Machine builders keep asking us for a guided air cylinder that they can bolt straight into lifting, pushing and stopping stations on handling lines, so they don't have to build a slide around a bare cylinder. I want one with 150 mm of stroke, mounted by its front end. Plan on 300 a year, and a build cost under €900 with bought parts.

It has to push 175 kg straight up at 0.5 MPa with half the thrust still in hand, and run at up to 700 mm/s with that load on the level or going up. Slower coming down is fine, but give me the limits. Some customers will press with it at 1.0 MPa. Others will hang the 175 kg sideways: taking the weight at the tool face, that face may drop 0.6 mm at full stroke. Unloaded, the tool mustn't twist more than 0.1° either way. Both end positions need at least 10 mm of trim, and whatever takes the end blows must be changeable with the unit on the machine. There's cardboard dust everywhere. Keep it under 55 kg, 650 mm long retracted, 360 wide and 260 high.

Their machines fix the rest. The front takes M14 bolts on 300 x 200 mm and tools take M16 on 190 x 80. Some screw the unit down from above or up from below instead (M14 or M18 on 274 x 212), possibly on a flat bed, or hold it from the sides (M14 on 246 x 70). Air fittings are R 1/2 taper and should point up. Valves, speed controls and the safety circuit are the customer's. We have CNC mills and lathes, saws, presses, grinding and honing in house, and the usual foundries, forges, sheet metal shops, moulders, extruders, heat treaters and platers within a day's drive.

The designer's answer:

**What the load asks of the piston**

The piston lifts the payload and the moving parts, which I put at 24 kg (as drawn 23.4: guide rods 9.9, tool plate 6.7, rear plate 3.4, piston rod 1.6, the rest 1.8). (175 + 24) x 9.81 = 1,952 N, and half the thrust must stay in hand, so I need 3,904 N at 0.5 MPa. That is 7,808 mm², or a 99.7 mm bore. A 100 mm bore gives 3,927 N. There are only about 10 N to spare, so every kilogram on the slide counts. At 1.0 MPa the thrust is 7,854 N, and the stops, threads and plates must withstand that.

**Cylinder between the guides**

With the cylinder stacked on top, the guide rods could stand closer together and the unit would be narrower. But clear above the bush seats its axis would lie 80 mm over the rods (55 of barrel, 25 of bush seat), and a full press would put 7,854 N x 0.08 m = 628 N m into the guides. The 360 mm of width leaves room for a rod on each side, so all three rods lie in one plane and a central push causes no tilt.

The cylinder lies in the open trough of a guide body and is held only at the front, by a 50 mm spigot and four M12 screws in the flange. About 3 mm of air on each side keeps the rough casting off the barrel.

**Guide rods sized by sag**

At full stroke the tool face is 257 mm ahead of the front bushes' centres, and the bush centres are 198 mm apart. Each rod takes half of 1,717 N. For a 40 mm steel rod, F a²(a + L) / 3EI gives 0.33 mm. The 0.07 mm of bush play adds about 0.10 mm at the face. A 35 mm rod would bend 0.57 mm and miss the 0.6 mm limit with its play.

The payload puts 1,970 N on each front bush. A body 100 mm longer would bring that to 1,600 N, but the unit would be about 680 mm long.

With the rods 190 mm apart, the same play lets the tool twist 0.097 / 95 rad = 0.06°.

Ball bushings would run more freely. For a 40 mm rod the common ones are about 60 mm outside, which thins the wall to the trough, and they need hardened rods. Plain phosphor bronze bushes are 50 mm outside and cost less. Over 52 mm of effective length they see 1,970 / (40 x 52) = 0.95 MPa. Grease fills the space between each pair through a flush nipple on top. Felt wipers keep cardboard dust out of the guides, and a scraper lip does so at the piston rod.

**Stopping 199 kg at 700 mm/s**

On the level the moving mass holds 49 J, and the thrust adds 3,927 N x 0.024 m = 94 J while it brakes. That makes 143 J. An air cushion over the same 24 mm would need a mean of 143 / 0.024 / 7,147 = 0.83 MPa in the chamber, with a peak above the 1.0 MPa that the case is meant for.

I use bought hydraulic absorbers instead, M27 x 1.5 with 25 mm of stroke and 147 J, one for each end, on the left. A stop bolt on the right sets each end position while its absorber still has 1 mm in hand. The piston's bumpers stay 1 mm clear. The stops trim up to 15 mm at each end, and each screws out into the open gap when its plate stands away.

This layout puts the stop off centre. A full press against one bolt turns the slide with 7,854 N x 0.107 m = 840 N m sideways and 369 N m upward. With the payload hung across as well and the unit lying on its side, a bush can see about 4.2 kN, or 2.0 MPa.

**Plates at both ends**

The tool plate is C45, 246 x 126 x 32 mm. The stop bolt strikes its back partly over a tool hole, so the tool holes are blind, and their depth sets the thickness. It stops 18 mm from the flange, which clears the 14.5 mm of screw heads and washers.

The rear plate is ductile iron and carries the rear stop faces. Its U-shaped opening removes about 3.5 kg. With that metal left in, the lift would need more than half the thrust. Its lower edge stays 3 mm above a bed under the body.

The piston rod joins the tool plate through an end fitting with 0.5 mm of radial clearance, tightened last, so the three rods don't bind.

**What 300 a year and €900 decide**

The guide body would need a 34 kg aluminium block to leave about 12 kg. I sand cast it in A356, with the trough, guide ways and underside pockets cast in, and machine only the working faces. In iron it would weigh about 32 kg and take the unit to nearly 70. The rear plate is sand cast too.

The flange is laser cut from S235 plate and milled to 16 mm. The tool plate is milled from sawn bar. Rods, bushes, piston and cylinder case are turned, so none of them needs its own die. The guide and piston rods are ground and hard chromed C45.

**A cylinder case in two pieces**

Tie rods would mean a separate rear cover, another gasket and four rods. Here the 6061 barrel and its closed end are one piece, screwed onto the rod cover by M104 x 1.5. The threads are timed, so any barrel fits any cover with both ports up. The wall is 5 mm along the bore and 2.5 mm at the thread's relief, its thinnest place under pressure, where it sees 1.0 x 105 / (2 x 2.5) = 21 MPa. The ports are Rp 1/2, in which the customers' R 1/2 fittings seal. Neither port moves, so the hoses don't flex. There are no cables.

**Assembly and service**

1. Press the bushes into the body and fit the wipers.
2. Build and leak test the cylinder on the bench.
3. Set the flange on two dowels, one in a hole and one in a slot, and screw it down. Slide the cylinder in from behind and screw it to the flange.
4. Fit the stops, guide rods and rear plate. Lock pins keep the rods from turning while their screws are tightened.
5. Fit the rod end nut, washer and tool plate, and the end fitting last.

To change seals, take off the tool, end fitting, rod end nut and case screws. The cylinder then slides back and lifts out of the trough, and the guides stay in place.

**Check against the brief**

- Stroke 150 mm: met.
- 175 kg up at 0.5 MPa with half the thrust in hand: met when pushing, 1,952 N of 1,963 N, with friction left to the half in hand. Pulling up uses 55%.
- 700 mm/s loaded, level or up: not shown. On the level an absorber faces 143 J of its 147 J, a thin margin that 0.02 MPa too much would use up, so a stronger absorber or a firm pressure cap must be settled before release. Whether the air passages allow that speed, and the absorbers this thrust at the line's pace, is to be tested.
- Coming down loaded at 0.5 MPa: 300 mm/s retracting (142 J), 200 mm/s extending (145 J), with the same doubt.
- 1.0 MPa: not shown yet for pressing on a workpiece, until flange, rod and threads are worked out at 7,854 N; pressing against the rear stop is to be tested. Empty strokes stay at 0.7 MPa or less, because at 1.0 the thrust alone would overload an absorber.
- Sag 0.6 mm: 0.43 mm from rods and play. The flange and body add to it, so to be tested.
- Twist 0.1°: met, 0.06°.
- Trim 10 mm: met, 15 mm.
- End stops changeable on the machine: met, the 124 mm absorber comes out into a gap of at least 168 mm.
- Stopping goods on the line: not shown. I need their mass and speed to work out the blow on the rods.
- Dust: wipers and scraper fitted, life to be tested.
- Mass 55 kg: met, about 49 kg.
- Size: met, 580 x 326 x 228 mm of 650 x 360 x 260 mm.
- Bolt patterns and air fittings: met, but a bed or side plate must end behind the flange, which stands out 32 mm below the body and 11 mm to each side. Whether the customers' beds allow that is still to be asked.
- €900: not costed, so open until castings, bought parts and machining are priced. The castings, plain bushes, laser-cut flange and turned case serve it.

Weak spots still open: one off-centre bolt takes the whole thrust, and the rear plate's bridge is only 14 mm high, so its stress must be worked out before release, and that load case needs a test. Nothing in the unit holds a lifted load when the air is dumped, so the customer's machine must catch it. Both plates close on the frame, so the customer must guard those gaps. I have yet to ask if they will do both.

design.py (build123d, millimetres) builds the pieces and their assembly, and ends with product, the parts list, where each made piece names the folder of its shop programs. Its other words: bodies: what moves as one, the first standing still; joins: how the copies of a body hold; joints: a tree, each at 0 in the pose drawn; flexible: thin and springy; stops: copies that meet at the end of a range; followers: pushed along until they touch; cables: drawn only; order: each copy with the way it comes from, and how far; show: about six seconds of the product at work; stands: false if it is held, hung or bolted down; mounted: what a wall, door or bench holds; carries: the load of its use; yearly: how many are made in a year; spec: the ratings, loads, sizes and flows of such a product; drives: what moves each axis; tools: tool points with their payload; tolerances: datums, sizes and fits that matter, by piece. Part 1 of 2:

FILE: design.py
"""Guided pneumatic cylinder: 100 mm bore, 150 mm stroke, slide bearings, front flange. Drawn retracted.

x runs across the flange and y along the rods to the rear, from the flange's back face.
Heights in the lists of sizes count from the plane of the three rods.
"""

import math

from build123d import *


# The axis
STROKE = 150
BORE = 100
GUIDE_X = 95
GUIDE_D = 40
ROD_D = 30

# Fits, threads and edges
CHROME_PLAY = 0.15  # off a rod before 20 um of hard chrome; 0.06 to 0.07 is left once the guide bushes have closed in their seats
SLIP = 0.04  # off a spigot in an H7 seat
PRESS, PIN_PRESS = 0.07, 0.03  # in H7 seats: on a bush, and on a ground pin
LEAD = 1  # lead-in of seats, spigots and shaft ends
EDGE = 0.5  # lead-in of small holes and thin rings
DRILL_POINT = 140
FINE = 1.5  # pitch of all fine threads
RELIEF_W, RELIEF_DROP = 3, 2.4  # DIN 76 relief of a fine thread: width, and diameter under the thread's
THREADS = {5: (0.8, 4.2), 12: (1.75, 10.2), 14: (2, 12), 16: (2, 14), 18: (2.5, 15.5), 20: (2.5, 17.5)}  # ISO coarse: pitch, tap drill
CLEARANCE = {12: 13.5, 16: 17.5, 20: 22}  # ISO 273 medium
RUN_OUT = 3  # pitches drilled past a blind thread
O_CORD, O_DEPTH, O_WIDTH = 2, 1.6, 2.6  # O-ring cord and its groove: 20% squeeze
SPRING_WASHERS = {20: (20.2, 33.6, 4), 16: (16.2, 27.4, 3.5), 12: (12.2, 18, 2.5)}  # bore, outside, thickness: DIN 127 B, and DIN 7980 for M12

# Flange
FLANGE_W, FLANGE_H, FLANGE_T, FLANGE_CORNER = 326, 228, 16, 3
AXIS_Z = FLANGE_H / 2
MOUNT_PITCH, MOUNT_D = (300, 200), 16  # machine face, for M14 bolts
GUIDE_CLEAR_D = 42
STOP_CLEAR_D = 28
FLANGE_SCREW, FLANGE_SCREW_PITCH = 12, (144, 76)
FLANGE_SCREW_L, FLANGE_TAP, COVER_SCREW_PITCH = 40, 27, (60, 60)  # the same screws hold the rod cover
DOWEL_D, DOWEL_L, DOWEL_IN, DOWEL_DRILL, DOWEL_FLANGE_DRILL, DOWEL_Z = 10, 28, 18, 20, 12, -62  # shut in between body and flange
# The left dowel places the flange from a reamed hole. The right one only clocks it, in a slot along the line of the two, which takes up the error in their distance.
DOWEL_SLOT_W, DOWEL_SLOT_RUN, DOWEL_SLOT_DEPTH = DOWEL_D + 0.08, 2, 11

# Guide body
BODY_W, BODY_L, BODY_TOP, BODY_BOTTOM = 304, 280, 67, -82
LUG_L, LUG_BEVEL = 60, 26
WING_X, WING_TOP, WING_DRAFT, LEDGE = 133, 36, 2, -72
TROUGH_X = 59
TROUGH_FLOOR, TROUGH_R = -66, 25
DRAFT, CAST_R, WING_EDGE_R, LEDGE_R = 1, 3, 2, 4  # draft and radii of the casting
POCKET_W, POCKET_L, POCKET_STEP, POCKET_TOP, POCKET_R, POCKET_FLOOR_R = 52, 58, 67, -38, 10, 6  # cored from below
CHAMBER_D, CHAMBER_FROM, CHAMBER_CONE = 56, 74, 6  # grease room between the bushes
TOP_HOLE_PITCH, TOP_SINK_D = (274, 212), 23
TOP_HOLE_D, TOP_SINK, FOOT_THREAD, FOOT_TAP = 15.5, 17, 18, 32  # for M14 screws from above or M18 from below
SIDE_HOLE_PITCH, SIDE_THREAD = (246, 70), 14
SIDE_TAP = 21
NIPPLE_D = 5  # M5
NIPPLE_L, NIPPLE_SUNK, NIPPLE_KEY = 6, 1.5, 2.5

# Guide bearings, from each end face inward: ring, holder, felt, bush
BUSH_D, BUSH_L, BUSH_COLLAR_D, BUSH_COLLAR_T = 50, 60, 54, 3
GREASE_GROOVE_D, GREASE_GROOVE_W, GREASE_GROOVES = 41.6, 3, (20, 40)
WIPER_D, WIPER_DEPTH = 55, 14
RING_GROOVE_D, RING_GROOVE_W, RING_AT, RING_T = 58, 2.15, 4.5, 2  # DIN 472, 55 mm
HOLDER_D, HOLDER_BORE, HOLDER_T = 54.6, 42, 1
FELT_BORE, FELT_T = 38, 4  # squeezed 11% on the rod and 12% by its holder

# Absorbers on the left wing, stop bolts on the right. Each pair shortens the stroke by up to 15, with 29 of thread or more left in the lug.
STOP_X, STOP_Z, STOP_D = 107, 47, 27  # M27 x 1.5
STOP_NOTCH, STOP_RUN_OUT = 10, 3  # the tap runs on into the wing
BOLT_L, BOLT_END, BOLT_KEY, BOLT_KEY_DEPTH, BOLT_KEY_DRILL = 80, 1.2, 12, 12, 16  # the key comes in over the wing
LOCK_NUT_AF, LOCK_NUT_T = 36, 6
ABSORBER_L, ABSORBER_STROKE, ABSORBER_RESERVE, ABSORBER_AF = 99, 25, 1, 25  # two flats run the length of its thread
ABSORBER_END_D, ABSORBER_NOSE, ABSORBER_TAIL = 24, 5, 2  # its plain ends
PLUNGER_D = 8
PLUNGER_GUIDE, DAMPER_D, DAMPER_T = 14, 16, 8

# Tool plate
PLATE_W, PLATE_H, PLATE_T, PLATE_R, PLATE_GAP = 246, 126, 32, 6, 18
PLATE_BACK = -FLANGE_T - PLATE_GAP
TOOL_FACE = PLATE_BACK - PLATE_T
TOOL_PITCH, TOOL_THREAD = (2 * GUIDE_X, 80), 16
TOOL_TAP = 20  # blind, so that the stop bolt and the absorber strike a closed face
FRONT_SCREW, FRONT_SINK_D, FRONT_HEAD_D, FRONT_KEY = 20, 38, 30, 17
FRONT_SCREW_L, FRONT_HEAD_T, FRONT_SINK, FRONT_SEAT, FRONT_TAP = 45, 12, 17, 4, 34  # DIN 6912
FITTING_SINK_D, FITTING_AF, FITTING_BEVEL = 66, 46, 1.5
FITTING_SINK, FITTING_HEAD, FITTING_D, FITTING_HOLE_D = 14, 12, 33, 34  # it finds the piston rod before it is tightened
FITTING_L, FITTING_BORE_L, FITTING_TAP = 34, 32, 29.5  # the shank ends inside the washer, 1 short of the nut
NOSE_WASHER, NOSE_NUT_AF, NOSE_NUT_T = (34, 60, 5), 41, 12

# Rear plate
REAR_W, REAR_TOP, REAR_T, REAR_Y = 252, 63, 30, 466
BED_CLEAR = 3  # over a bed that the body's underside is bolted to
REAR_BOTTOM = BODY_BOTTOM + BED_CLEAR
REAR_TOP_R, REAR_BOTTOM_R, EAR_BEVEL = 12, 18, 20
CUT_X, CUT_FLOOR, CUT_R = 64, -65, 25
REAR_SEAT, REAR_SCREW, REAR_SCREW_L, REAR_SINK_D, REAR_SINK, REAR_TAP = 18, 16, 40, 30, 3, 31
PIN_Z, PIN_HEAD_D, PIN_PROUD = 28, 24, 4
PIN_D, PIN_L, PIN_DRILL, PIN_SPOT_D, PIN_SPOT = 18, 44, 48, 25, 2.5
PIN_RELIEF_D, PIN_RELIEF_W, PIN_PLAY = 17.4, 2, 0.3
GUIDE_L = REAR_Y - PLATE_BACK + FRONT_SEAT + REAR_SEAT
GUIDE_FLAT, GUIDE_FLAT_L = PIN_Z - PIN_D / 2 - PIN_PLAY, 10  # the lock pin lies across it, so that the rod can't turn

# Cylinder case; lengths are y
BARREL_D, BARREL_END, REAR_PORT_Y = 110, 278, 263
# The ports are Rp 1/2 (ISO 7-1), the parallel thread in which an R 1/2 taper fitting wedges and seals; pitch diameter 19.79 at the fitting's gauge plane.
# The fitting is hand tight after 8.2 and wrench tight after 13.2, or 15 at the worst, of the 16.5 of whole thread.
PORT_D, PORT_PITCH, PORT_DRILL_D = 20.955, 1.814, 18.6
PORT_SPOT_D, PORT_SPOT = 22, 1.2  # the mouth is sunk under the round outside, so that the first thread is whole
PORT_TAP, PORT_DRILL, PASSAGE_D, PASSAGE_DEPTH = 18, 23, 10, 35
FRONT_PASSAGE_OFFSET = 3.5  # it comes down behind the rod bush
SPIGOT_D, SPIGOT_L, COVER_L, COVER_END, FRONT_PORT_Y = 50, 6, 42, 62, 27
CASE_THREAD, MOUTH_D, MOUTH_L, MOUTH_TAPER = 104, 105, 7, 5  # M104 x 1.5, timed to the port in both pieces, so that any barrel fits any cover
MOUTH_LEAD_D, MOUTH_LEAD, LAND_D, GASKET_Y = 106.2, 1.5, 104.9, 45  # the mouth opens wider than the gasket, and centres on the cover's land
BORE_FLOOR, AIR_RECESS_D, AIR_RECESS_END = 248, 44, 274
HONE_RELIEF_D = 100.8  # the hone runs out in it, 3 behind the wear ring
BARREL_AF, BARREL_FLAT_L, FLAT_R = 100, 20, 10  # spanner flats on barrel and rod cover
ROD_CLEAR_D, SEAL_GROOVE_D, SEAL_GROOVE_Y, SEAL_GROOVE_W, ROD_SEAL_W, ROD_SEAL_LIP = 30.5, 38, -3.5, 6.5, 5.6, 0.5  # 19% squeeze
SCRAPER_WAY_D, SCRAPER_ROOT_D, SCRAPER_L, SCRAPER_TIP = 34, 33, 2.5, 0.6  # the rod seal's outer lip ends flush with the spigot
# The rod bush is pressed in on a mandrel that keeps its bore at H7. Its 0.11 of play is more than the guides', so that they take side load first.
# The payload across the rods leaves it 470 N at most: 0.55 MPa m/s at full speed, where it bears 1.6.
ROD_BUSH_D, ROD_BUSH_Y, ROD_BUSH_L = 38, 5, 20  # ISO 2795, oil filled

# Piston and its rod
PISTON_D, PISTON_L, PISTON_Y, PISTON_BORE = 99.4, 30, 215, 22
BUMPER_D, BUMPER_BORE, BUMPER_T, BUMPER_SEAT = 72, 48, 5, 3  # the stop bolts end the stroke 1 before a bumper touches
BARB_D, BARB_T = 70.6, 1  # the rim of the seat bites into the bumper
MAGNET_GROOVE = (3, 5, 90)  # from the front face, width, root diameter
SEAL_GROOVE = (11, 4.5, 88)
WEAR_GROOVE = (19, 8, 96.8)
PISTON_SEAL_H, PISTON_SEAL_W, PISTON_SEAL_WAIST = 7, 4, 2.6  # 14% squeeze
WEAR_T, MAGNET_D, SPLIT = 1.55, 99, 2
NOSE_D, NOSE_L = 26, 40  # M26 x 1.5, 27 of it in the end fitting
SHOULDER_Y = PLATE_BACK + NOSE_WASHER[2] + NOSE_NUT_T  # nut, washer and tool plate stack against the rod's shoulder, which places the piston
NOSE_Y = SHOULDER_Y - NOSE_L
ROD_AF, ROD_FLAT_L = 27, 8
STEP_Y, STEP_L, GASKET_AT = PISTON_Y + BUMPER_SEAT, 20, 8
TAIL_D, TAIL_END = 20, 271  # M20 x 1.5
TAIL_WASHER, TAIL_NUT_AF, TAIL_NUT_T, TAIL_NUT_COLLAR = (21, 37, 3), 30, 18, (28.2, 24, 6)

LOW = (Align.CENTER, Align.CENTER, Align.MIN)
HIGH = (Align.CENTER, Align.CENTER, Align.MAX)
SIDES = (-1, 1)


def slope(degrees):
    return math.tan(math.radians(degrees))


def point_of(d):
    """Height of a drill's point."""
    return d / 2 / slope(DRILL_POINT / 2)


def corners(pitch, centre=(0, 0)):
    """Four holes on a rectangle, in order round it."""
    return [(centre[0] + i * pitch[0] / 2, centre[1] + j * pitch[1] / 2) for i, j in ((-1, -1), (1, -1), (1, 1), (-1, 1))]


def pair(x, y=0):
    return [(side * x, y) for side in SIDES]


def half_section(*points):
    """Half the section of a round piece about Z, from (diameter, z) corners."""
    with BuildSketch(Plane.XZ) as section:
        Polygon(*[(d / 2, z) for d, z in points], align=None)
    return section.sketch


def sunk(d, depth, lead=EDGE):
    """A flat-bottomed hole down from z = 0, with a lead-in."""
    mouth = [(d + 2 * lead, 0), (d, -lead)] if lead else [(d, 0)]
    with BuildPart() as hole:
        revolve(half_section((0, 0), *mouth, (d, -depth), (0, -depth)), Axis.Z)
    return hole.part


def drilled(d, depth, lead=EDGE):
    """A blind hole down from z = 0 that ends in the drill's point."""
    mouth = [(d + 2 * lead, 0), (d, -lead)] if lead else [(d, 0)]
    with BuildPart() as hole:
        revolve(half_section((0, 0), *mouth, (d, -depth), (0, -depth - point_of(d))), Axis.Z)
    return hole.part


def tapped(d, depth):
    """A blind coarse thread down from z = 0, with its tap drill's run-out."""
    pitch, core = THREADS[d]
    floor = depth + RUN_OUT * pitch
    with BuildPart() as hole:
        revolve(half_section((0, 0), (d + 2 * EDGE, 0), (d, -EDGE), (d, -depth), (core, -depth), (core, -floor), (0, -floor - point_of(core))), Axis.Z)
    return hole.part


def air_port(offset=0):
    """An Rp 1/2 port down from the barrel's outside, and its passage into the air recess, offset to the rear."""
    with BuildPart() as port:
        add(drilled(PORT_SPOT_D, PORT_SPOT, lead=0))
        Cylinder(PORT_D / 2, PORT_TAP, align=HIGH)
        Cylinder(PORT_DRILL_D / 2, PORT_DRILL, align=HIGH)
        with Locations((0, offset)):
            Cylinder(PASSAGE_D / 2, PASSAGE_DEPTH, align=HIGH)
    return port.part


# Guide body: origin on the cylinder's axis in the front face, axes as the product's

FRONT_FACE = Plane((0, 0, 0), x_dir=(1, 0, 0), z_dir=(0, -1, 0))
REAR_FACE = Plane((0, BODY_L, 0), x_dir=(-1, 0, 0), z_dir=(0, 1, 0))
OVERRUN = 12  # hollows run this far past the finished faces, through the casting's stock


def trough():
    shoulder = BODY_TOP - LUG_BEVEL
    right = [(TROUGH_X - (shoulder - TROUGH_FLOOR) * slope(DRAFT), TROUGH_FLOOR), (TROUGH_X, shoulder), (TROUGH_X + LUG_BEVEL + OVERRUN, BODY_TOP + OVERRUN)]
    with BuildPart() as hollow:
        with BuildSketch(FRONT_FACE.offset(OVERRUN)) as section:
            Polygon(*right, *[(-x, z) for x, z in reversed(right)], align=None)
            fillet(section.vertices().group_by(Axis.Y)[0], TROUGH_R)
        extrude(amount=-BODY_L - 2 * OVERRUN)
    return hollow.part


def saddle():
    """The recess over and beside both wings, between the lugs."""
    foot = WING_X + (WING_TOP - LEDGE) * slope(WING_DRAFT)
    out, top = BODY_W / 2 + OVERRUN, BODY_TOP + OVERRUN
    right = [(WING_X, WING_TOP), (foot, LEDGE), (out, LEDGE), (out, top)]
    with BuildPart() as hollow:
        with BuildSketch(FRONT_FACE) as section:
            Polygon(*right, *[(-x, z) for x, z in reversed(right)], align=None)
            fillet([v for v in section.vertices() if abs(v.Y - WING_TOP) < 0.01], WING_EDGE_R)
            fillet([v for v in section.vertices() if abs(abs(v.X) - foot) < 0.01], LEDGE_R)
        extrude(amount=-BODY_L)
        split(bisect_by=Plane((0, LUG_L, 0), z_dir=(0, 1, slope(DRAFT))))
        split(bisect_by=Plane((0, BODY_L - LUG_L, 0), z_dir=(0, -1, slope(DRAFT))))
        ends = [f for f in hollow.faces() if abs(f.normal_at().Y) > 0.9]
        fillet([e for f in ends for e in f.edges() if abs(e.center().X) < out - 0.01 and e.center().Z < top - 0.01], CAST_R)
    return hollow.part


def pocket():
    with BuildPart() as hollow:
        with BuildSketch(Plane.XY.offset(BODY_BOTTOM - OVERRUN)):
            RectangleRounded(POCKET_W, POCKET_L, POCKET_R)
        extrude(amount=POCKET_TOP - BODY_BOTTOM + OVERRUN, taper=WING_DRAFT)
        fillet(hollow.edges().group_by(Axis.Z)[-1], POCKET_FLOOR_R)
    return hollow.part


POCKETS = [(side * GUIDE_X, BODY_L / 2 + k * POCKET_STEP) for side in SIDES for k in (-1, 0, 1)]


def guide_core(d):
    """The cored way of a guide down from z = 0: d wide in the lugs, and the grease room between them."""
    cone = CHAMBER_CONE * (BUSH_D - d) / (CHAMBER_D - BUSH_D)
    front = [(d, 0), (d, -CHAMBER_FROM + cone), (CHAMBER_D, -CHAMBER_FROM - CHAMBER_CONE)]
    with BuildPart() as hollow:
        revolve(half_section((0, 0), *front, *[(w, -BODY_L - z) for w, z in reversed(front)], (0, -BODY_L)), Axis.Z)
    return hollow.part


def make_guide_body():
    with BuildPart() as body:
        with Locations((0, BODY_L / 2, BODY_BOTTOM)):
            Box(BODY_W, BODY_L, BODY_TOP - BODY_BOTTOM, align=LOW)
        add(trough(), mode=Mode.SUBTRACT)
        add(saddle(), mode=Mode.SUBTRACT)
        with Locations(*POCKETS):
            add(pocket(), mode=Mode.SUBTRACT)
        with Locations(FRONT_FACE):
            with Locations(*pair(GUIDE_X)):
                add(guide_core(BUSH_D), mode=Mode.SUBTRACT)
            with GridLocations(*FLANGE_SCREW_PITCH, 2, 2):
                add(tapped(FLANGE_SCREW, FLANGE_TAP), mode=Mode.SUBTRACT)
            with Locations(*pair(GUIDE_X, DOWEL_Z)):
                add(drilled(DOWEL_D, DOWEL_DRILL), mode=Mode.SUBTRACT)
        with Locations(FRONT_FACE, REAR_FACE):
            with Locations(*pair(GUIDE_X)):
                add(sunk(WIPER_D, WIPER_DEPTH, LEAD), mode=Mode.SUBTRACT)
                with Locations((0, 0, -WIPER_DEPTH)):
                    add(sunk(BUSH_D, LEAD, EDGE), mode=Mode.SUBTRACT)
                with Locations((0, 0, -RING_AT)):
                    Cylinder(RING_GROOVE_D / 2, RING_GROOVE_W, align=HIGH, mode=Mode.SUBTRACT)
            with Locations(*pair(STOP_X, STOP_Z)):
                add(sunk(STOP_D, LUG_L + STOP_NOTCH), mode=Mode.SUBTRACT)
                Cylinder((STOP_D - FINE) / 2, LUG_L + STOP_NOTCH + STOP_RUN_OUT, align=HIGH, mode=Mode.SUBTRACT)
        with Locations((0, BODY_L / 2, BODY_TOP)):
            with GridLocations(*TOP_HOLE_PITCH, 2, 2):
                add(sunk(TOP_SINK_D, TOP_SINK), mode=Mode.SUBTRACT)
                Cylinder(TOP_HOLE_D / 2, BODY_TOP - BODY_BOTTOM, align=HIGH, mode=Mode.SUBTRACT)
        with Locations(Plane((0, BODY_L / 2, BODY_BOTTOM), x_dir=(1, 0, 0), z_dir=(0, 0, -1))):
            with GridLocations(*TOP_HOLE_PITCH, 2, 2):
                add(sunk(FOOT_THREAD, FOOT_TAP), mode=Mode.SUBTRACT)
        with Locations(*[Plane((side * BODY_W / 2, BODY_L / 2, 0), x_dir=(0, 1, 0), z_dir=(side, 0, 0)) for side in SIDES]):
            with GridLocations(*SIDE_HOLE_PITCH, 2, 2):
                add(tapped(SIDE_THREAD, SIDE_TAP), mode=Mode.SUBTRACT)
        with Locations(*[(side * GUIDE_X, BODY_L / 2, WING_TOP) for side in SIDES]):
            add(sunk(NIPPLE_D, WING_TOP), mode=Mode.SUBTRACT)
    return body.part


# Plates: origin on the cylinder's axis, z through the thickness toward the front

FLANGE_SCREWS = corners(FLANGE_SCREW_PITCH) + corners(COVER_SCREW_PITCH)  # four into the body, four into the rod cover
FLANGE_BACK = Plane.XY.rotated((0, 180, 0))
DOWEL_SLOT_AT, DOWEL_HOLE_AT = pair(GUIDE_X, DOWEL_Z)  # on the back face, seen from behind


def make_flange():
    with BuildPart() as flange:
        with BuildSketch() as outline:
            Rectangle(FLANGE_W, FLANGE_H)
            chamfer(outline.vertices(), FLANGE_CORNER)
        extrude(amount=FLANGE_T)
        with Locations(FLANGE_BACK):
            add(sunk(SPIGOT_D, FLANGE_T, LEAD), mode=Mode.SUBTRACT)
            with Locations(DOWEL_HOLE_AT):
                add(drilled(DOWEL_D, DOWEL_FLANGE_DRILL), mode=Mode.SUBTRACT)
        with BuildSketch(FLANGE_BACK):
            with Locations(DOWEL_SLOT_AT):
                SlotCenterToCenter(DOWEL_SLOT_RUN, DOWEL_SLOT_W)
        extrude(amount=-DOWEL_SLOT_DEPTH, mode=Mode.SUBTRACT)
        chamfer(flange.edges(Select.LAST).group_by(Axis.Z)[0], EDGE)
        with GridLocations(*MOUNT_PITCH, 2, 2):
            Hole(MOUNT_D / 2)
        with Locations(*FLANGE_SCREWS):
            Hole(CLEARANCE[FLANGE_SCREW] / 2)
        with Locations(*pair(GUIDE_X)):
            Hole(GUIDE_CLEAR_D / 2)
        with Locations(*pair(STOP_X, STOP_Z)):
            Hole(STOP_CLEAR_D / 2)
    return flange.part


def make_tool_plate():
    with BuildPart() as plate:
        with BuildSketch():
            RectangleRounded(PLATE_W, PLATE_H, PLATE_R)
        extrude(amount=PLATE_T)
        Hole(FITTING_HOLE_D / 2)
        with Locations(*pair(GUIDE_X)):
            Hole(CLEARANCE[FRONT_SCREW] / 2)
        with Locations(Plane.XY.rotated((0, 180, 0))):
            with Locations(*pair(GUIDE_X)):
                add(sunk(GUIDE_D, FRONT_SEAT), mode=Mode.SUBTRACT)
        with Locations((0, 0, PLATE_T)):
            add(sunk(FITTING_SINK_D, FITTING_SINK), mode=Mode.SUBTRACT)
            with Locations(*pair(GUIDE_X)):
                add(sunk(FRONT_SINK_D, FRONT_SINK), mode=Mode.SUBTRACT)
            with GridLocations(*TOOL_PITCH, 2, 2):
                add(tapped(TOOL_THREAD, TOOL_TAP), mode=Mode.SUBTRACT)
    return plate.part


def rear_outline():
    right = [(REAR_W / 2, REAR_BOTTOM), (REAR_W / 2, REAR_TOP), (CUT_X + EAR_BEVEL, REAR_TOP), (CUT_X, REAR_TOP - EAR_BEVEL), (CUT_X, CUT_FLOOR)]
    with BuildSketch() as outline:
        Polygon(*right, *[(-x, y) for x, y in reversed(right)], align=None)
        for (x, y), radius in ((right[0], REAR_BOTTOM_R), (right[1], REAR_TOP_R), (right[4], CUT_R)):
            fillet([v for v in outline.vertices() if math.dist((abs(v.X), v.Y), (x, y)) < 0.01], radius)
    return outline.sketch


def make_rear_plate():
    """The stop face is z = 0."""
    with BuildPart() as plate:
        extrude(rear_outline(), amount=REAR_T, dir=(0, 0, -1), taper=DRAFT)
        with Locations(*pair(GUIDE_X)):
            add(sunk(GUIDE_D, REAR_SEAT), mode=Mode.SUBTRACT)
            Hole(CLEARANCE[REAR_SCREW] / 2)
            with Locations((0, 0, -REAR_T)):
                Cylinder(REAR_SINK_D / 2, REAR_SINK, align=LOW, mode=Mode.SUBTRACT)
        with Locations(*[Plane((side * (REAR_W / 2 - PIN_SPOT), PIN_Z, -REAR_T / 2), z_dir=(side, 0, 0)) for side in SIDES]):
            Cylinder(PIN_SPOT_D / 2, PIN_SPOT, align=LOW, mode=Mode.SUBTRACT)
            add(drilled(PIN_D, PIN_DRILL), mode=Mode.SUBTRACT)
    return plate.part


# Round pieces: z along the axis


def make_guide_rod():
    """z = 0 is the front end."""
    with BuildPart() as rod:
        Cylinder((GUIDE_D - CHROME_PLAY) / 2, GUIDE_L, align=LOW)
        chamfer(rod.edges().filter_by(GeomType.CIRCLE), LEAD)
        with Locations(Plane.XY.rotated((0, 180, 0))):
            add(tapped(FRONT_SCREW, FRONT_TAP), mode=Mode.SUBTRACT)
        with Locations((0, 0, GUIDE_L)):
            add(tapped(REAR_SCREW, REAR_TAP), mode=Mode.SUBTRACT)
        with Locations((0, -GUIDE_FLAT, GUIDE_L)):
            Box(GUIDE_D, GUIDE_D, GUIDE_FLAT_L, align=(Align.CENTER, Align.MAX, Align.MAX), mode=Mode.SUBTRACT)
    return rod.part


def make_lock_pin():
    """z = 0 is the underside of the head."""
    shank, head = PIN_D + PIN_PRESS, PIN_PROUD + PIN_SPOT
    with BuildPart() as pin:
        revolve(half_section((0, -PIN_L), (shank - LEAD, -PIN_L), (shank, -PIN_L + 2 * LEAD), (shank, -PIN_RELIEF_W), (PIN_RELIEF_D, -PIN_RELIEF_W),
                             (PIN_RELIEF_D, 0), (PIN_HEAD_D, 0), (PIN_HEAD_D, head - EDGE), (PIN_HEAD_D - 2 * EDGE, head), (0, head)), Axis.Z)
    return pin.part


def make_guide_bush():
    """z = 0 is the collar's outer face."""
    seat = BUSH_D + PRESS
    with BuildPart() as bush:
        revolve(half_section((GUIDE_D + 2 * LEAD, 0), (BUSH_COLLAR_D, 0), (BUSH_COLLAR_D, BUSH_COLLAR_T), (seat, BUSH_COLLAR_T), (seat, BUSH_L - 2 * LEAD),
                             (seat - LEAD, BUSH_L), (GUIDE_D + 2 * LEAD, BUSH_L), (GUIDE_D, BUSH_L - LEAD), (GUIDE_D, LEAD)), Axis.Z)
        with Locations(*[(0, 0, z) for z in GREASE_GROOVES]):
            Cylinder(GREASE_GROOVE_D / 2, GREASE_GROOVE_W, mode=Mode.SUBTRACT)
    return bush.part


def flat_ring(bore, outside, thickness):
    with BuildPart() as ring:
        with BuildSketch():
            Circle(outside / 2)
            Circle(bore / 2, mode=Mode.SUBTRACT)
        extrude(amount=thickness)
    return ring.part


def make_felt_wiper():
    return flat_ring(FELT_BORE, WIPER_D, FELT_T)


def make_wiper_holder():
    return flat_ring(HOLDER_BORE, HOLDER_D, HOLDER_T)


def make_stop_bolt():
    """z = 0 is the socket end."""
    with BuildPart() as bolt:
        Cylinder(STOP_D / 2, BOLT_L, align=LOW)
        chamfer(bolt.edges().filter_by(GeomType.CIRCLE), BOLT_END)
        with Locations(Plane.XY.rotated((0, 180, 0))):
            add(drilled(BOLT_KEY, BOLT_KEY_DRILL, LEAD), mode=Mode.SUBTRACT)
        with BuildSketch():
            RegularPolygon(BOLT_KEY / 2, 6, major_radius=False)
        extrude(amount=BOLT_KEY_DEPTH, mode=Mode.SUBTRACT)
    return bolt.part


def make_end_fitting():
    """z = 0 is the underside of the head."""
    length = FITTING_L - FITTING_HEAD
    floor, tap_end = FITTING_BORE_L - length, FITTING_TAP - length
    with BuildPart() as fitting:
        with BuildSketch():
            RegularPolygon(FITTING_AF / 2, 6, major_radius=False)
        extrude(amount=FITTING_HEAD)
        chamfer(fitting.edges().group_by(Axis.Z)[-1], FITTING_BEVEL)
        Cylinder(FITTING_D / 2, length, align=HIGH)
        chamfer(fitting.edges().group_by(Axis.Z)[0], LEAD)
        revolve(half_section((0, -length), (NOSE_D + 2 * EDGE, -length), (NOSE_D, EDGE - length), (NOSE_D, tap_end),
                             (NOSE_D - FINE, tap_end), (NOSE_D - FINE, floor), (0, floor)), Axis.Z, mode=Mode.SUBTRACT)
    return fitting.part


# The cylinder's pieces: z is the product's y, and -y points up

PORT_UP = dict(x_dir=(1, 0, 0), z_dir=(0, -1, 0))
GASKET_ROOT = MOUTH_D - 2 * O_DEPTH


def make_rod_cover():
    spigot, recess_y = SPIGOT_D - SLIP, ROD_BUSH_Y + ROD_BUSH_L
    with BuildPart() as cover:
        revolve(half_section((SCRAPER_WAY_D + 2 * EDGE, -SPIGOT_L), (spigot - 2 * LEAD, -SPIGOT_L), (spigot, LEAD - SPIGOT_L), (spigot, 0),
                             (BARREL_D - 2 * LEAD, 0), (BARREL_D, LEAD), (BARREL_D, COVER_L), (LAND_D, COVER_L), (LAND_D, GASKET_Y),
                             (GASKET_ROOT, GASKET_Y), (GASKET_ROOT, GASKET_Y + O_WIDTH), (CASE_THREAD, GASKET_Y + O_WIDTH), (CASE_THREAD, COVER_END - LEAD), (CASE_THREAD - 2 * LEAD, COVER_END),
                             (AIR_RECESS_D + 2 * LEAD, COVER_END), (AIR_RECESS_D, COVER_END - LEAD), (AIR_RECESS_D, recess_y),
                             (ROD_BUSH_D + 2 * EDGE, recess_y), (ROD_BUSH_D, recess_y - EDGE), (ROD_BUSH_D, ROD_BUSH_Y),
                             (ROD_CLEAR_D, ROD_BUSH_Y), (ROD_CLEAR_D, SEAL_GROOVE_Y), (SCRAPER_WAY_D, SEAL_GROOVE_Y), (SCRAPER_WAY_D, EDGE - SPIGOT_L)), Axis.Z)
        with Locations((0, 0, SEAL_GROOVE_Y)):
            Cylinder(SEAL_GROOVE_D / 2, SEAL_GROOVE_W, align=LOW, mode=Mode.SUBTRACT)
        with Locations(*pair((BARREL_AF + BARREL_D) / 2)):
            Box(BARREL_D, BARREL_D, BARREL_FLAT_L, align=LOW, mode=Mode.SUBTRACT)
        with Locations(Plane.XY.rotated((0, 180, 0))):
            with GridLocations(*COVER_SCREW_PITCH, 2, 2):
                add(tapped(FLANGE_SCREW, FLANGE_TAP), mode=Mode.SUBTRACT)
        with Locations(Plane((0, -BARREL_D / 2, FRONT_PORT_Y), **PORT_UP)):
            add(air_port(FRONT_PASSAGE_OFFSET), mode=Mode.SUBTRACT)
    return cover.part


def make_barrel():
    relief = COVER_END + LEAD
    with BuildPart() as barrel:
        revolve(half_section((MOUTH_LEAD_D, COVER_L), (BARREL_D, COVER_L), (BARREL_D, BARREL_END - LEAD), (BARREL_D - 2 * LEAD, BARREL_END), (0, BARREL_END),
                             (0, AIR_RECESS_END), (AIR_RECESS_D, AIR_RECESS_END), (AIR_RECESS_D, BORE_FLOOR), (BORE, BORE_FLOOR),
                             (BORE, relief + RELIEF_W + MOUTH_TAPER), (CASE_THREAD - FINE, relief + RELIEF_W), (MOUTH_D, relief + RELIEF_W), (MOUTH_D, relief),
                             (CASE_THREAD, relief), (CASE_THREAD, COVER_L + MOUTH_L), (MOUTH_D, COVER_L + MOUTH_L), (MOUTH_D, COVER_L + MOUTH_LEAD)), Axis.Z)
        with Locations((0, 0, BORE_FLOOR)):
            Cylinder(HONE_RELIEF_D / 2, RELIEF_W, align=HIGH, mode=Mode.SUBTRACT)
        with BuildSketch(Plane.XZ):
            with Locations(*pair(BARREL_AF / 2 + 2 * FLAT_R, BARREL_END)):
                RectangleRounded(4 * FLAT_R, 2 * (BARREL_FLAT_L + FLAT_R), FLAT_R)
        extrude(amount=BARREL_D / 2, both=True, mode=Mode.SUBTRACT)
        with Locations(Plane((0, -BARREL_D / 2, REAR_PORT_Y), **PORT_UP)):
            add(air_port(), mode=Mode.SUBTRACT)
    return barrel.part


def make_piston():
    """z = 0 is the front face."""
    with BuildPart() as piston:
        Cylinder(PISTON_D / 2, PISTON_L, align=LOW)
        chamfer(piston.edges().filter_by(GeomType.CIRCLE), EDGE)
        for start, width, root in (MAGNET_GROOVE, SEAL_GROOVE, WEAR_GROOVE):
            revolve(half_section((root, start), (BORE, start), (BORE, start + width), (root, start + width)), Axis.Z, mode=Mode.SUBTRACT)
        with Locations(Plane.XY.rotated((0, 180, 0)), Plane.XY.offset(PISTON_L)):
            add(sunk(BARB_D, BUMPER_SEAT), mode=Mode.SUBTRACT)
            with Locations((0, 0, -BARB_T)):
                Cylinder(BUMPER_D / 2, BUMPER_SEAT - BARB_T, align=HIGH, mode=Mode.SUBTRACT)
        with Locations(Plane.XY.rotated((0, 180, 0)).offset(-BUMPER_SEAT)):
            add(sunk(PISTON_BORE, PISTON_L), mode=Mode.SUBTRACT)
    return piston.part


def make_bumper():
    return flat_ring(BUMPER_BORE, BUMPER_D, BUMPER_T)


def make_piston_rod():
    rod, step, neck = ROD_D - CHROME_PLAY, PISTON_BORE - SLIP, STEP_Y + STEP_L
    with BuildPart() as piston_rod:
        revolve(half_section((0, NOSE_Y), (NOSE_D - 2 * LEAD, NOSE_Y), (NOSE_D, NOSE_Y + LEAD), (NOSE_D, SHOULDER_Y), (rod - 2 * EDGE, SHOULDER_Y), (rod, SHOULDER_Y + 2 * LEAD),
                             (rod, STEP_Y), (step, STEP_Y), (step, neck - EDGE), (step - 2 * EDGE, neck), (TAIL_D, neck),
                             (TAIL_D, TAIL_END - LEAD), (TAIL_D - 2 * LEAD, TAIL_END), (0, TAIL_END)), Axis.Z)
        for start, width, root in ((SHOULDER_Y - RELIEF_W, RELIEF_W, NOSE_D - RELIEF_DROP), (neck, RELIEF_W, TAIL_D - RELIEF_DROP), (STEP_Y + GASKET_AT, O_WIDTH, PISTON_BORE - 2 * O_DEPTH)):
            revolve(half_section((root, start), (ROD_D, start), (ROD_D, start + width), (root, start + width)), Axis.Z, mode=Mode.SUBTRACT)
        with Locations(*[(side * (ROD_AF + ROD_D) / 2, 0, SHOULDER_Y) for side in SIDES]):
            Box(ROD_D, ROD_D, ROD_FLAT_L, align=LOW, mode=Mode.SUBTRACT)
    return piston_rod.part


# Bought parts


def socket_screw(d, length, head_d, head_t, key):
    with BuildPart() as screw:
        Cylinder(head_d / 2, head_t, align=LOW)
        chamfer(screw.edges().group_by(Axis.Z)[-1], d / 16)
        Cylinder(d / 2, length, align=HIGH)
        chamfer(screw.edges().group_by(Axis.Z)[0], 0.6)
        with BuildSketch(Plane.XY.offset(head_t)):
            RegularPolygon(key / 2, 6, major_radius=False, rotation=30)
        extrude(amount=-0.55 * head_t, mode=Mode.SUBTRACT)
    return screw.part


def hex_nut(d, across_flats, thickness):
    wide = 1.2 * across_flats
    bevel = (wide - across_flats) / 2 * slope(30)
    with BuildPart() as nut:
        revolve(half_section((d, 0), (across_flats - EDGE, 0), (wide, bevel), (wide, thickness - bevel), (across_flats - EDGE, thickness), (d, thickness)), Axis.Z)
        with BuildSketch():
            RegularPolygon(across_flats / 2, 6, major_radius=False)
        extrude(amount=thickness, mode=Mode.INTERSECT)
    return nut.part


def o_ring(bore):
    with BuildPart() as ring:
        Torus((bore + O_CORD) / 2, O_CORD / 2)
    return ring.part


def split_ring(bore, outside, thickness):
    with BuildPart() as ring:
        with BuildSketch():
            Circle(outside / 2)
            Circle(bore / 2, mode=Mode.SUBTRACT)
            Rectangle(SPLIT, outside, align=(Align.CENTER, Align.MAX), mode=Mode.SUBTRACT)
        extrude(amount=thickness)
    return ring.part


def make_flange_screw():
    return socket_screw(FLANGE_SCREW, FLANGE_SCREW_L, 18, 12, 10)


def make_flange_spring_washer():
    return split_ring(*SPRING_WASHERS[FLANGE_SCREW])


def make_front_screw():
    return socket_screw(FRONT_SCREW, FRONT_SCREW_L, FRONT_HEAD_D, FRONT_HEAD_T, FRONT_KEY)


def make_rear_screw():
    return socket_screw(REAR_SCREW, REAR_SCREW_L, 24, 16, 14)


def make_front_spring_washer():
    return split_ring(*SPRING_WASHERS[FRONT_SCREW])


def make_rear_spring_washer():
    return split_ring(*SPRING_WASHERS[REAR_SCREW])


def make_lock_nut():
    return hex_nut(STOP_D, LOCK_NUT_AF, LOCK_NUT_T)


def make_rod_end_nut():
    return hex_nut(NOSE_D, NOSE_NUT_AF, NOSE_NUT_T)


def make_rod_end_washer():
    return flat_ring(*NOSE_WASHER)


def make_piston_nut():
    """Self-locking: its collar holds a nylon ring."""
    foot, top, height = TAIL_NUT_COLLAR
    with BuildPart() as nut:
        add(hex_nut(TAIL_D, TAIL_NUT_AF, TAIL_NUT_T))
        revolve(half_section((TAIL_D, TAIL_NUT_T), (foot, TAIL_NUT_T), (top, TAIL_NUT_T + height), (TAIL_D, TAIL_NUT_T + height)), Axis.Z)
    return nut.part


def make_piston_washer():
    return flat_ring(*TAIL_WASHER)


def make_tube_gasket():
    return o_ring(MOUTH_D - 2 * O_CORD)


def make_piston_gasket():
    return o_ring(PISTON_BORE - 2 * O_CORD)


def make_wear_ring():
    _, width, root = WEAR_GROOVE
    return split_ring(root, root + 2 * WEAR_T, width - 0.1)


def make_magnet_ring():
    _, width, root = MAGNET_GROOVE
    return split_ring(root, MAGNET_D, width - 0.1)


def make_dowel():
    with BuildPart() as dowel:
        Cylinder(DOWEL_D / 2, DOWEL_L, align=LOW)
        chamfer(dowel.edges().filter_by(GeomType.CIRCLE), LEAD)
    return dowel.part


def make_retaining_ring():
    band, offset, eye_d, eye_at = 4, 1, 7, (6.5, 23.5)
    with BuildPart() as ring:
        with BuildSketch():
            Circle(RING_GROOVE_D / 2)
            with Locations((0, offset)):
                Circle(RING_GROOVE_D / 2 - band, mode=Mode.SUBTRACT)
            with Locations(*pair(*eye_at)):
                Circle(eye_d / 2)
                Circle(eye_d / 6, mode=Mode.SUBTRACT)
            Rectangle(eye_d, RING_GROOVE_D, align=(Align.CENTER, Align.MIN), mode=Mode.SUBTRACT)
        extrude(amount=RING_T)
    return ring.part


def make_grease_nipple():
    with BuildPart() as nipple:
        Cylinder(NIPPLE_D / 2, NIPPLE_L, align=HIGH)
        chamfer(nipple.edges().group_by(Axis.Z)[0], EDGE)
        with BuildSketch():
            RegularPolygon(NIPPLE_KEY / 2, 6, major_radius=False)
        extrude(amount=-NIPPLE_KEY, mode=Mode.SUBTRACT)
    return nipple.part


def make_rod_bush():
    with BuildPart() as bush:
        add(flat_ring(ROD_D, ROD_BUSH_D + PRESS, ROD_BUSH_L))
        chamfer(bush.edges().filter_by(GeomType.CIRCLE), EDGE)
    return bush.part


def make_rod_seal():
    """Seal and scraper in one, drawn free. The U's lips point to +z, toward the pressure, and the scraper lip outward; grease lies between them."""
    inner, outer, middle = ROD_D - 2 * ROD_SEAL_LIP, SEAL_GROOVE_D + 2 * ROD_SEAL_LIP, (ROD_D + SEAL_GROOVE_D) / 2
    heel = 0.6 * ROD_SEAL_W
    with BuildPart() as seal:
        revolve(half_section((ROD_CLEAR_D, 0), (inner, -SCRAPER_L), (inner + 2 * SCRAPER_TIP, -SCRAPER_L), (SCRAPER_ROOT_D, 0),
                             (SEAL_GROOVE_D, 0), (SEAL_GROOVE_D, heel), (outer, ROD_SEAL_W), (outer - 2.4, ROD_SEAL_W), (middle, heel),
                             (inner + 2.4, ROD_SEAL_W), (inner, ROD_SEAL_W), (ROD_D, heel)), Axis.Z)
    return seal.part


def make_piston_seal():
    """Round crown and recessed sides, drawn free about z = 0."""
    root, foot = SEAL_GROOVE[2] / 2, 0.3 * PISTON_SEAL_H
    with BuildPart() as seal:
        with BuildSketch(Plane.XZ):
            with Locations((root + PISTON_SEAL_H / 2, 0)):
                SlotOverall(PISTON_SEAL_H, PISTON_SEAL_WAIST)
            with Locations((root + foot / 2, 0)):
                Rectangle(foot, PISTON_SEAL_W)
        revolve(axis=Axis.Z)
    return seal.part


def make_absorber_body():
    """z = 0 is the closed end."""
    with BuildPart() as case:
        Cylinder(ABSORBER_END_D / 2, ABSORBER_L, align=LOW)
        chamfer(case.edges().filter_by(GeomType.CIRCLE), EDGE)
        with BuildSketch(Plane.XY.offset(ABSORBER_TAIL)):
            Circle(STOP_D / 2)
            Rectangle(ABSORBER_AF, 2 * STOP_D, mode=Mode.INTERSECT)
        extrude(amount=ABSORBER_L - ABSORBER_TAIL - ABSORBER_NOSE)
        with Locations((0, 0, ABSORBER_L)):
            Cylinder((PLUNGER_D + SLIP) / 2, PLUNGER_GUIDE, align=HIGH, mode=Mode.SUBTRACT)
        with Locations((0, 0, ABSORBER_L - PLUNGER_GUIDE)):
            Cylinder((DAMPER_D + SLIP) / 2, DAMPER_T + ABSORBER_STROKE, align=HIGH, mode=Mode.SUBTRACT)
    return case.part


def make_absorber_plunger():
    """z = 0 is the tip."""
    with BuildPart() as plunger:
        Cylinder(PLUNGER_D / 2, ABSORBER_STROKE + PLUNGER_GUIDE, align=HIGH)
        chamfer(plunger.edges().group_by(Axis.Z)[-1], EDGE)
        with Locations((0, 0, -ABSORBER_STROKE - PLUNGER_GUIDE)):
            Cylinder(DAMPER_D / 2, DAMPER_T, align=HIGH)
    return plunger.part


def aft(y, x=0, z=0):
    """The piece's z points to the rear."""
    return Location((x, y, AXIS_Z + z), (-90, 0, 0))


def fore(y, x=0, z=0):
    """The piece's z points to the front."""
    return Location((x, y, AXIS_Z + z), (90, 0, 0))


def in_guides(depth):
    """Pointing inward at the four ends of the guide bores: front left, front right, rear left, rear right."""
    return [aft(depth, x) for x, _ in pair(GUIDE_X)] + [fore(BODY_L - depth, x) for x, _ in pair(GUIDE_X)]

FRONT_STOP, REAR_STOP = PLATE_BACK, REAR_Y - STROKE
FRONT_NOSE, REAR_NOSE = FRONT_STOP + ABSORBER_RESERVE, REAR_STOP - ABSORBER_RESERVE
BUSH_AT = WIPER_DEPTH - BUSH_COLLAR_T
FRONT_FLOOR, REAR_FLOOR = TOOL_FACE + FRONT_SINK, REAR_Y + REAR_T - REAR_SINK
PISTON_SEAT = PISTON_Y + PISTON_L - BUMPER_SEAT

if __name__ == "__main__":
    guide_bush, felt_wiper, wiper_holder, retaining_ring = make_guide_bush(), make_felt_wiper(), make_wiper_holder(), make_retaining_ring()
    grease_nipple, dowel, flange_screw, flange_washer = make_grease_nipple(), make_dowel(), make_flange_screw(), make_flange_spring_washer()
    absorber_body, absorber_plunger, stop_bolt, lock_nut = make_absorber_body(), make_absorber_plunger(), make_stop_bolt(), make_lock_nut()
    bumper, guide_rod, lock_pin = make_bumper(), make_guide_rod(), make_lock_pin()
    front_screw, front_washer, rear_screw, rear_washer = make_front_screw(), make_front_spring_washer(), make_rear_screw(), make_rear_spring_washer()
    assembly = Compound(children=[
        Location((0, 0, AXIS_Z)) * make_guide_body(),  # Guide body-1
        fore(0) * make_flange(),  # Flange-1
        *[fore(DOWEL_IN, x, z) * dowel for x, z in pair(GUIDE_X, DOWEL_Z)],  # Dowel
        *[fore(-FLANGE_T, x, z) * flange_washer for x, z in FLANGE_SCREWS],  # Flange spring washer
        *[fore(-FLANGE_T - SPRING_WASHERS[FLANGE_SCREW][2], x, z) * flange_screw for x, z in FLANGE_SCREWS],  # Flange screw
        *[place * guide_bush for place in in_guides(BUSH_AT)],  # Guide bush
        *[place * felt_wiper for place in in_guides(BUSH_AT - FELT_T)],  # Felt wiper
        *[place * wiper_holder for place in in_guides(RING_AT + RING_T)],  # Wiper holder
        *[place * retaining_ring for place in in_guides(RING_AT)],  # Retaining ring
        *[Location((x, y, AXIS_Z + WING_TOP - NIPPLE_SUNK)) * grease_nipple for x, y in pair(GUIDE_X, BODY_L / 2)],  # Grease nipple
        fore(FRONT_NOSE + ABSORBER_L, -STOP_X, STOP_Z) * absorber_body,  # Absorber body-1
        aft(REAR_NOSE - ABSORBER_L, -STOP_X, STOP_Z) * absorber_body,  # Absorber body-2
        fore(FRONT_STOP, -STOP_X, STOP_Z) * absorber_plunger,  # Absorber plunger-1
        aft(REAR_NOSE + ABSORBER_STROKE, -STOP_X, STOP_Z) * absorber_plunger,  # Absorber plunger-2
        fore(FRONT_STOP + BOLT_L, STOP_X, STOP_Z) * stop_bolt,  # Stop bolt-1
        aft(REAR_STOP - BOLT_L, STOP_X, STOP_Z) * stop_bolt,  # Stop bolt-2
        *[fore(-FLANGE_T, x, z) * lock_nut for x, z in pair(STOP_X, STOP_Z)],  # Lock nut
        *[aft(BODY_L, x, z) * lock_nut for x, z in pair(STOP_X, STOP_Z)],  # Lock nut
        aft(0) * make_rod_cover(),  # Rod cover-1
        aft(0) * make_barrel(),  # Barrel-1
        aft(ROD_BUSH_Y) * make_rod_bush(),  # Rod bush-1
        aft(SEAL_GROOVE_Y) * make_rod_seal(),  # Rod seal-1
        aft(GASKET_Y + O_WIDTH / 2) * make_tube_gasket(),  # Tube gasket-1
        aft(0) * make_piston_rod(),  # Piston rod-1
        aft(PISTON_Y) * make_piston(),  # Piston-1
        aft(STEP_Y + GASKET_AT + O_WIDTH / 2) * make_piston_gasket(),  # Piston gasket-1
        aft(PISTON_Y + MAGNET_GROOVE[0]) * make_magnet_ring(),  # Magnet ring-1
        aft(PISTON_Y + SEAL_GROOVE[0] + SEAL_GROOVE[1] / 2) * make_piston_seal(),  # Piston seal-1
        aft(PISTON_Y + WEAR_GROOVE[0]) * make_wear_ring(),  # Wear ring-1
        fore(STEP_Y) * bumper,  # Bumper-1
        aft(PISTON_SEAT) * bumper,  # Bumper-2
        aft(PISTON_SEAT) * make_piston_washer(),  # Piston washer-1
        aft(PISTON_SEAT + TAIL_WASHER[2]) * make_piston_nut(),  # Piston nut-1
        *[aft(PLATE_BACK - FRONT_SEAT, x) * guide_rod for x, _ in pair(GUIDE_X)],  # Guide rod
        fore(PLATE_BACK) * make_tool_plate(),  # Tool plate-1
        *[fore(FRONT_FLOOR, x) * front_washer for x, _ in pair(GUIDE_X)],  # Front spring washer
        *[fore(FRONT_FLOOR - SPRING_WASHERS[FRONT_SCREW][2], x) * front_screw for x, _ in pair(GUIDE_X)],  # Front screw
        fore(TOOL_FACE + FITTING_SINK) * make_end_fitting(),  # End fitting-1
        aft(PLATE_BACK) * make_rod_end_washer(),  # Rod end washer-1
        aft(SHOULDER_Y - NOSE_NUT_T) * make_rod_end_nut(),  # Rod end nut-1
        fore(REAR_Y) * make_rear_plate(),  # Rear plate-1
        *[Location((side * (REAR_W / 2 - PIN_SPOT), REAR_Y + REAR_T / 2, AXIS_Z + PIN_Z), (0, side * 90, 0)) * lock_pin for side in SIDES],  # Lock pin
        *[aft(REAR_FLOOR, x) * rear_washer for x, _ in pair(GUIDE_X)],  # Rear spring washer
        *[aft(REAR_FLOOR + SPRING_WASHERS[REAR_SCREW][2], x) * rear_screw for x, _ in pair(GUIDE_X)],  # Rear screw
    ])


def copies(name, *numbers):
    return [f"{name}-{k}" for k in numbers]


def thread(male, d, start, end, pitch=FINE):
    return {"male": male, "d": d, "pitch": pitch, "from": [0, 0, start], "to": [0, 0, end]}


def put(names, way, travel):
    return {"put": names, "from": way, "travel": travel}


def setting(body, x, y, way, screwed_in, nut, seat, **more):
    """A bolt or absorber that is set by hand and locked by its nut. The first 10 turns shorten the stroke by 15; it screws right out to be changed."""
    # The slackened nut goes with it; it is run back onto its seat afterwards
    return {"name": f"{body} setting", "type": "screw", "on": "frame", "moves": body, "at": [x, y, AXIS_Z + STOP_Z], "axis": way, "pitch": FINE,
            "range": [0, 360 * math.ceil(screwed_in / FINE + 1)], "comes_out": True, "holds_by": [nut, seat], **more}


AHEAD, BEHIND, ABOVE = [0, -1, 0], [0, 1, 0], [0, 0, 1]
NICKEL, DARK_NICKEL, HARD_CHROME, ANODISED = "#a2a2a2 nickel", "#8c8c8c nickel", "#969696 chrome", "#9a9a9a aluminium"
PAYLOAD_KG = 175  # lifted at the working pressure, with half the thrust in hand
# Payload, speed and pressure are each a limit alone. Together they are held to an absorber's 147 J, by the host's regulator and meter-out speed controllers.
# Energy of motion + thrust + weight, over the last 24 mm, with a slide of 24 kg:
#   payload on the level         0.5 MPa   700 mm/s   49 + 94      = 143 J
#   payload going up             0.5 MPa   700 mm/s   49 + 94 - 47 =  96 J
#   payload coming down, in      0.5 MPa   300 mm/s    9 + 86 + 47 = 142 J
#   payload coming down, out     0.5 MPa   200 mm/s    4 + 94 + 47 = 145 J
#   empty, in any direction      0.7 MPa   700 mm/s    6 + 132 + 6 = 144 J
# From 0.7 to 1.0 MPa it only works against a load: it presses at a standstill, or pushes with half its thrust, which leaves 94 J. It returns at 0.7 or less.
ABSORBER = "hydraulic shock absorber M27x1.5, 25 mm stroke, 147 J, spring return"
PUSH_AREA = math.pi / 4 * BORE**2
WORKING_MPA, HIGHEST_MPA = 0.5, 1.0

product = {
    "name": "Guided pneumatic cylinder, 100 mm bore, 150 mm stroke, front flange",
    "yearly": 300,
    "pieces": {
        "Guide body": {"folder": "guide_body", "material": "aluminium A356", "finish": "#4c4656 paint",  # heat treated to T6 before machining
                       "threads": [{"male": False, "d": STOP_D, "pitch": FINE, "from": [x, start, z], "to": [x, end, z]}
                                   for x, z in pair(STOP_X, STOP_Z) for start, end in ((0, LUG_L), (BODY_L, BODY_L - LUG_L))]},
        "Flange": {"folder": "flange", "material": "mild steel S235", "finish": NICKEL},
        "Guide bush": {"folder": "guide_bush", "material": "phosphor bronze", "finish": "bronze"},
        "Felt wiper": {"folder": "felt_wiper", "material": "felt", "finish": "light grey felt"},
        "Wiper holder": {"folder": "wiper_holder", "material": "stainless steel 304", "finish": "stainless steel"},
        "Stop bolt": {"folder": "stop_bolt", "material": "steel C45", "finish": "#544d5e steel", "threads": [thread(True, STOP_D, 0, BOLT_L)]},
        "Rod cover": {"folder": "rod_cover", "material": "aluminium 6061-T6", "finish": ANODISED, "threads": [thread(True, CASE_THREAD, GASKET_Y + O_WIDTH, COVER_END)]},
        "Barrel": {"folder": "barrel", "material": "aluminium 6061-T6", "finish": ANODISED, "threads": [thread(False, CASE_THREAD, COVER_L + MOUTH_L, COVER_END + LEAD)]},
        "Piston rod": {"folder": "piston_rod", "material": "steel C45", "finish": HARD_CHROME,
                       "threads": [thread(True, NOSE_D, NOSE_Y, SHOULDER_Y - RELIEF_W), thread(True, TAIL_D, STEP_Y + STEP_L + RELIEF_W, TAIL_END)]},
        "Piston": {"folder": "piston", "material": "aluminium 6061-T6", "finish": "aluminium"},
        "Bumper": {"folder": "bumper", "material": "rubber", "finish": "#c9a25a rubber"},  # urethane rubber
        "Guide rod": {"folder": "guide_rod", "material": "steel C45", "finish": HARD_CHROME},
        "Tool plate": {"folder": "tool_plate", "material": "steel C45", "finish": DARK_NICKEL},
        "End fitting": {"folder": "end_fitting", "material": "steel C45", "finish": DARK_NICKEL,
                        "threads": [thread(False, NOSE_D, FITTING_HEAD - FITTING_L, FITTING_HEAD - FITTING_L + FITTING_TAP)]},
        "Rear plate": {"folder": "rear_plate", "material": "ductile iron", "finish": "#909090 paint"},
        "Lock pin": {"folder": "lock_pin", "material": "steel C45", "finish": NICKEL},
        "Dowel": {"bought": f"ISO2338 {DOWEL_D}x{DOWEL_L}"},
        "Flange screw": {"bought": f"ISO4762 M{FLANGE_SCREW}x{FLANGE_SCREW_L}", "material": "steel", "finish": NICKEL},
        "Rear screw": {"bought": f"ISO4762 M{REAR_SCREW}x{REAR_SCREW_L}", "material": "steel", "finish": NICKEL},
        "Front screw": {"bought": f"low-head socket screw DIN 6912 M{FRONT_SCREW}x{FRONT_SCREW_L}", "material": "steel", "finish": NICKEL, "grams": 155,
                        "threads": [thread(True, FRONT_SCREW, 0, -FRONT_SCREW_L, THREADS[FRONT_SCREW][0])]},
        "Flange spring washer": {"bought": "spring washer DIN 7980 12", "material": "spring steel", "finish": NICKEL, "grams": 3},
        "Front spring washer": {"bought": "spring washer DIN 127 B20", "material": "spring steel", "finish": NICKEL, "grams": 16},
        "Rear spring washer": {"bought": "spring washer DIN 127 B16", "material": "spring steel", "finish": NICKEL, "grams": 9},
        "Retaining ring": {"bought": "internal circlip DIN 472 55x2", "material": "spring steel", "finish": "blackened steel", "grams": 9, "flexible": True},
        "Grease nipple": {"bought": "flush ball-check grease nipple M5x6, taper thread", "material": "steel", "finish": "blackened steel", "grams": 1,
                          "threads": [thread(True, NIPPLE_D, 0, -NIPPLE_L, THREADS[NIPPLE_D][0])]},
        "Absorber body": {"bought": ABSORBER, "material": "steel", "finish": "blackened steel", "grams": 325, "threads": [thread(True, STOP_D, ABSORBER_TAIL, ABSORBER_L - ABSORBER_NOSE)]},
        "Absorber plunger": {"bought": ABSORBER, "material": "steel", "finish": "chrome", "grams": 25},
        "Lock nut": {"bought": "thin hexagon nut M27x1.5, 36 across flats, 6 thick", "material": "steel", "finish": NICKEL, "grams": 25, "threads": [thread(False, STOP_D, 0, LOCK_NUT_T)]},
        "Rod end nut": {"bought": "thin hexagon nut DIN 936 M26x1.5, 41 across flats, 12 thick", "material": "steel", "finish": NICKEL, "grams": 85, "threads": [thread(False, NOSE_D, 0, NOSE_NUT_T)]},
        "Rod end washer": {"bought": "plain washer 34x60x5", "material": "steel", "finish": NICKEL, "grams": 75},
        "Piston nut": {"bought": f"ISO10511 M{TAIL_D}x{FINE}"},
        "Piston washer": {"bought": f"ISO7089 M{TAIL_D}"},
        "Tube gasket": {"bought": f"ORING {MOUTH_D - 2 * O_CORD}x{O_CORD}", "material": "rubber NBR"},
        "Piston gasket": {"bought": f"ORING {PISTON_BORE - 2 * O_CORD}x{O_CORD}", "material": "rubber NBR"},
        "Rod bush": {"bought": f"oil-filled sintered bronze bush ISO 2795 {ROD_D}x{ROD_BUSH_D}x{ROD_BUSH_L}", "material": "sintered bronze", "finish": "bronze", "grams": 57},
        "Rod seal": {"bought": "pneumatic U-ring rod seal with scraper lip 30x38x5.6, NBR", "material": "rubber NBR", "finish": "black rubber", "grams": 3},
        "Piston seal": {"bought": "double-acting pneumatic piston seal 100x88x4, NBR", "material": "rubber NBR", "finish": "black rubber", "grams": 8},
        "Wear ring": {"bought": "split piston wear ring 100x8x1.55, acetal", "material": "acetal (POM)", "finish": "white plastic", "grams": 5, "flexible": True},
        "Magnet ring": {"bought": "split piston magnet ring 99x90x5, ferrite in rubber", "material": "rubber NBR", "finish": "dark brown rubber", "grams": 24},
    },
    "bodies": {
        "frame": ["Guide body-1"],
        "slide": ["Tool plate-1", "Rear plate-1", "Piston rod-1", "Piston-1", "Piston gasket-1", "Magnet ring-1", "Piston seal-1", "Wear ring-1", "Piston washer-1", "Piston nut-1",
                  "End fitting-1", "Rod end washer-1", "Rod end nut-1",
                  *[c for name in ("Bumper", "Guide rod", "Front spring washer", "Front screw", "Lock pin", "Rear spring washer", "Rear screw") for c in copies(name, 1, 2)]],
        "front bolt": ["Stop bolt-1", "Lock nut-2"],
        "rear bolt": ["Stop bolt-2", "Lock nut-4"],
        "front absorber": ["Absorber body-1", "Lock nut-1"],
        "rear absorber": ["Absorber body-2", "Lock nut-3"],
        "front plunger": ["Absorber plunger-1"],
        "rear plunger": ["Absorber plunger-2"],
    },
    # Barrel and rod cover are held by their flats and tightened with 300 N m on an anodised, greased thread; this keeps the shoulder shut at the highest pressure.
    "joins": [
        *[[c, "Guide body-1", "press"] for c in copies("Guide bush", 1, 2, 3, 4)],
        ["Rod bush-1", "Rod cover-1", "press"],
        *[[c, "Piston-1", "snap"] for c in copies("Bumper", 1, 2)],
        *[[c, "Rear plate-1", "press"] for c in copies("Lock pin", 1, 2)],
    ],
    "joints": [
        {"name": "stroke", "type": "slide", "on": "frame", "moves": "slide", "at": [0, 0, AXIS_Z], "axis": AHEAD, "range": [0, STROKE]},
        setting("front bolt", STOP_X, 0, AHEAD, FRONT_STOP + BOLT_L, "Lock nut-2", "Flange-1", after={"stroke": STROKE}),
        setting("front absorber", -STOP_X, 0, AHEAD, FRONT_NOSE + ABSORBER_L, "Lock nut-1", "Flange-1", after={"stroke": STROKE}),
        setting("rear bolt", STOP_X, BODY_L, BEHIND, BODY_L - REAR_STOP + BOLT_L, "Lock nut-4", "Guide body-1"),
        setting("rear absorber", -STOP_X, BODY_L, BEHIND, BODY_L - REAR_NOSE + ABSORBER_L, "Lock nut-3", "Guide body-1"),
        {"name": "front damping", "type": "slide", "on": "front absorber", "moves": "front plunger", "at": [-STOP_X, FRONT_NOSE, AXIS_Z + STOP_Z], "axis": AHEAD,
         "range": [-ABSORBER_RESERVE, ABSORBER_STROKE - ABSORBER_RESERVE]},
        {"name": "rear damping", "type": "slide", "on": "rear absorber", "moves": "rear plunger", "at": [-STOP_X, REAR_NOSE, AXIS_Z + STOP_Z], "axis": AHEAD, "range": [0, ABSORBER_STROKE]},
    ],
    "stops": [
        {"joint": "stroke", "at": 0, "between": ["Tool plate-1", "Stop bolt-1"]},
        {"joint": "stroke", "at": STROKE, "between": ["Rear plate-1", "Stop bolt-2"]},
    ],
    "followers": [
        {"joint": "front damping", "between": ["Absorber plunger-1", "Tool plate-1"], "toward": 1},
        {"joint": "rear damping", "between": ["Absorber plunger-2", "Rear plate-1"], "toward": -1},
    ],
    # The duty listed with the absorber limits speed and pressure at the ends of the stroke.
    # These are the thrusts that extend it; it retracts with 91% of them
    "drives": [{"joint": "stroke", "by": ["Barrel-1", "Piston-1"], "rated": round(PUSH_AREA * WORKING_MPA), "peak": round(PUSH_AREA * HIGHEST_MPA), "speed": 700, "brake": False}],
    "tools": [{"on": "Tool plate-1", "at": [0, TOOL_FACE, AXIS_Z], "payload_kg": PAYLOAD_KG}],
    # Supply: filtered air at 0.15 to 1.0 MPa from the host's 5/2 valve, 2.25 litres a cycle. The rear port extends the slide, the front port retracts it.
    # The unit ends at these two ports. It has no rail, motor, brake, encoder or switch; the host's stop circuit dumps the air.
    # Both plates close on the frame, so the host guards these two gaps, and catches a lifted load when the air is dumped.
    "cables": [],
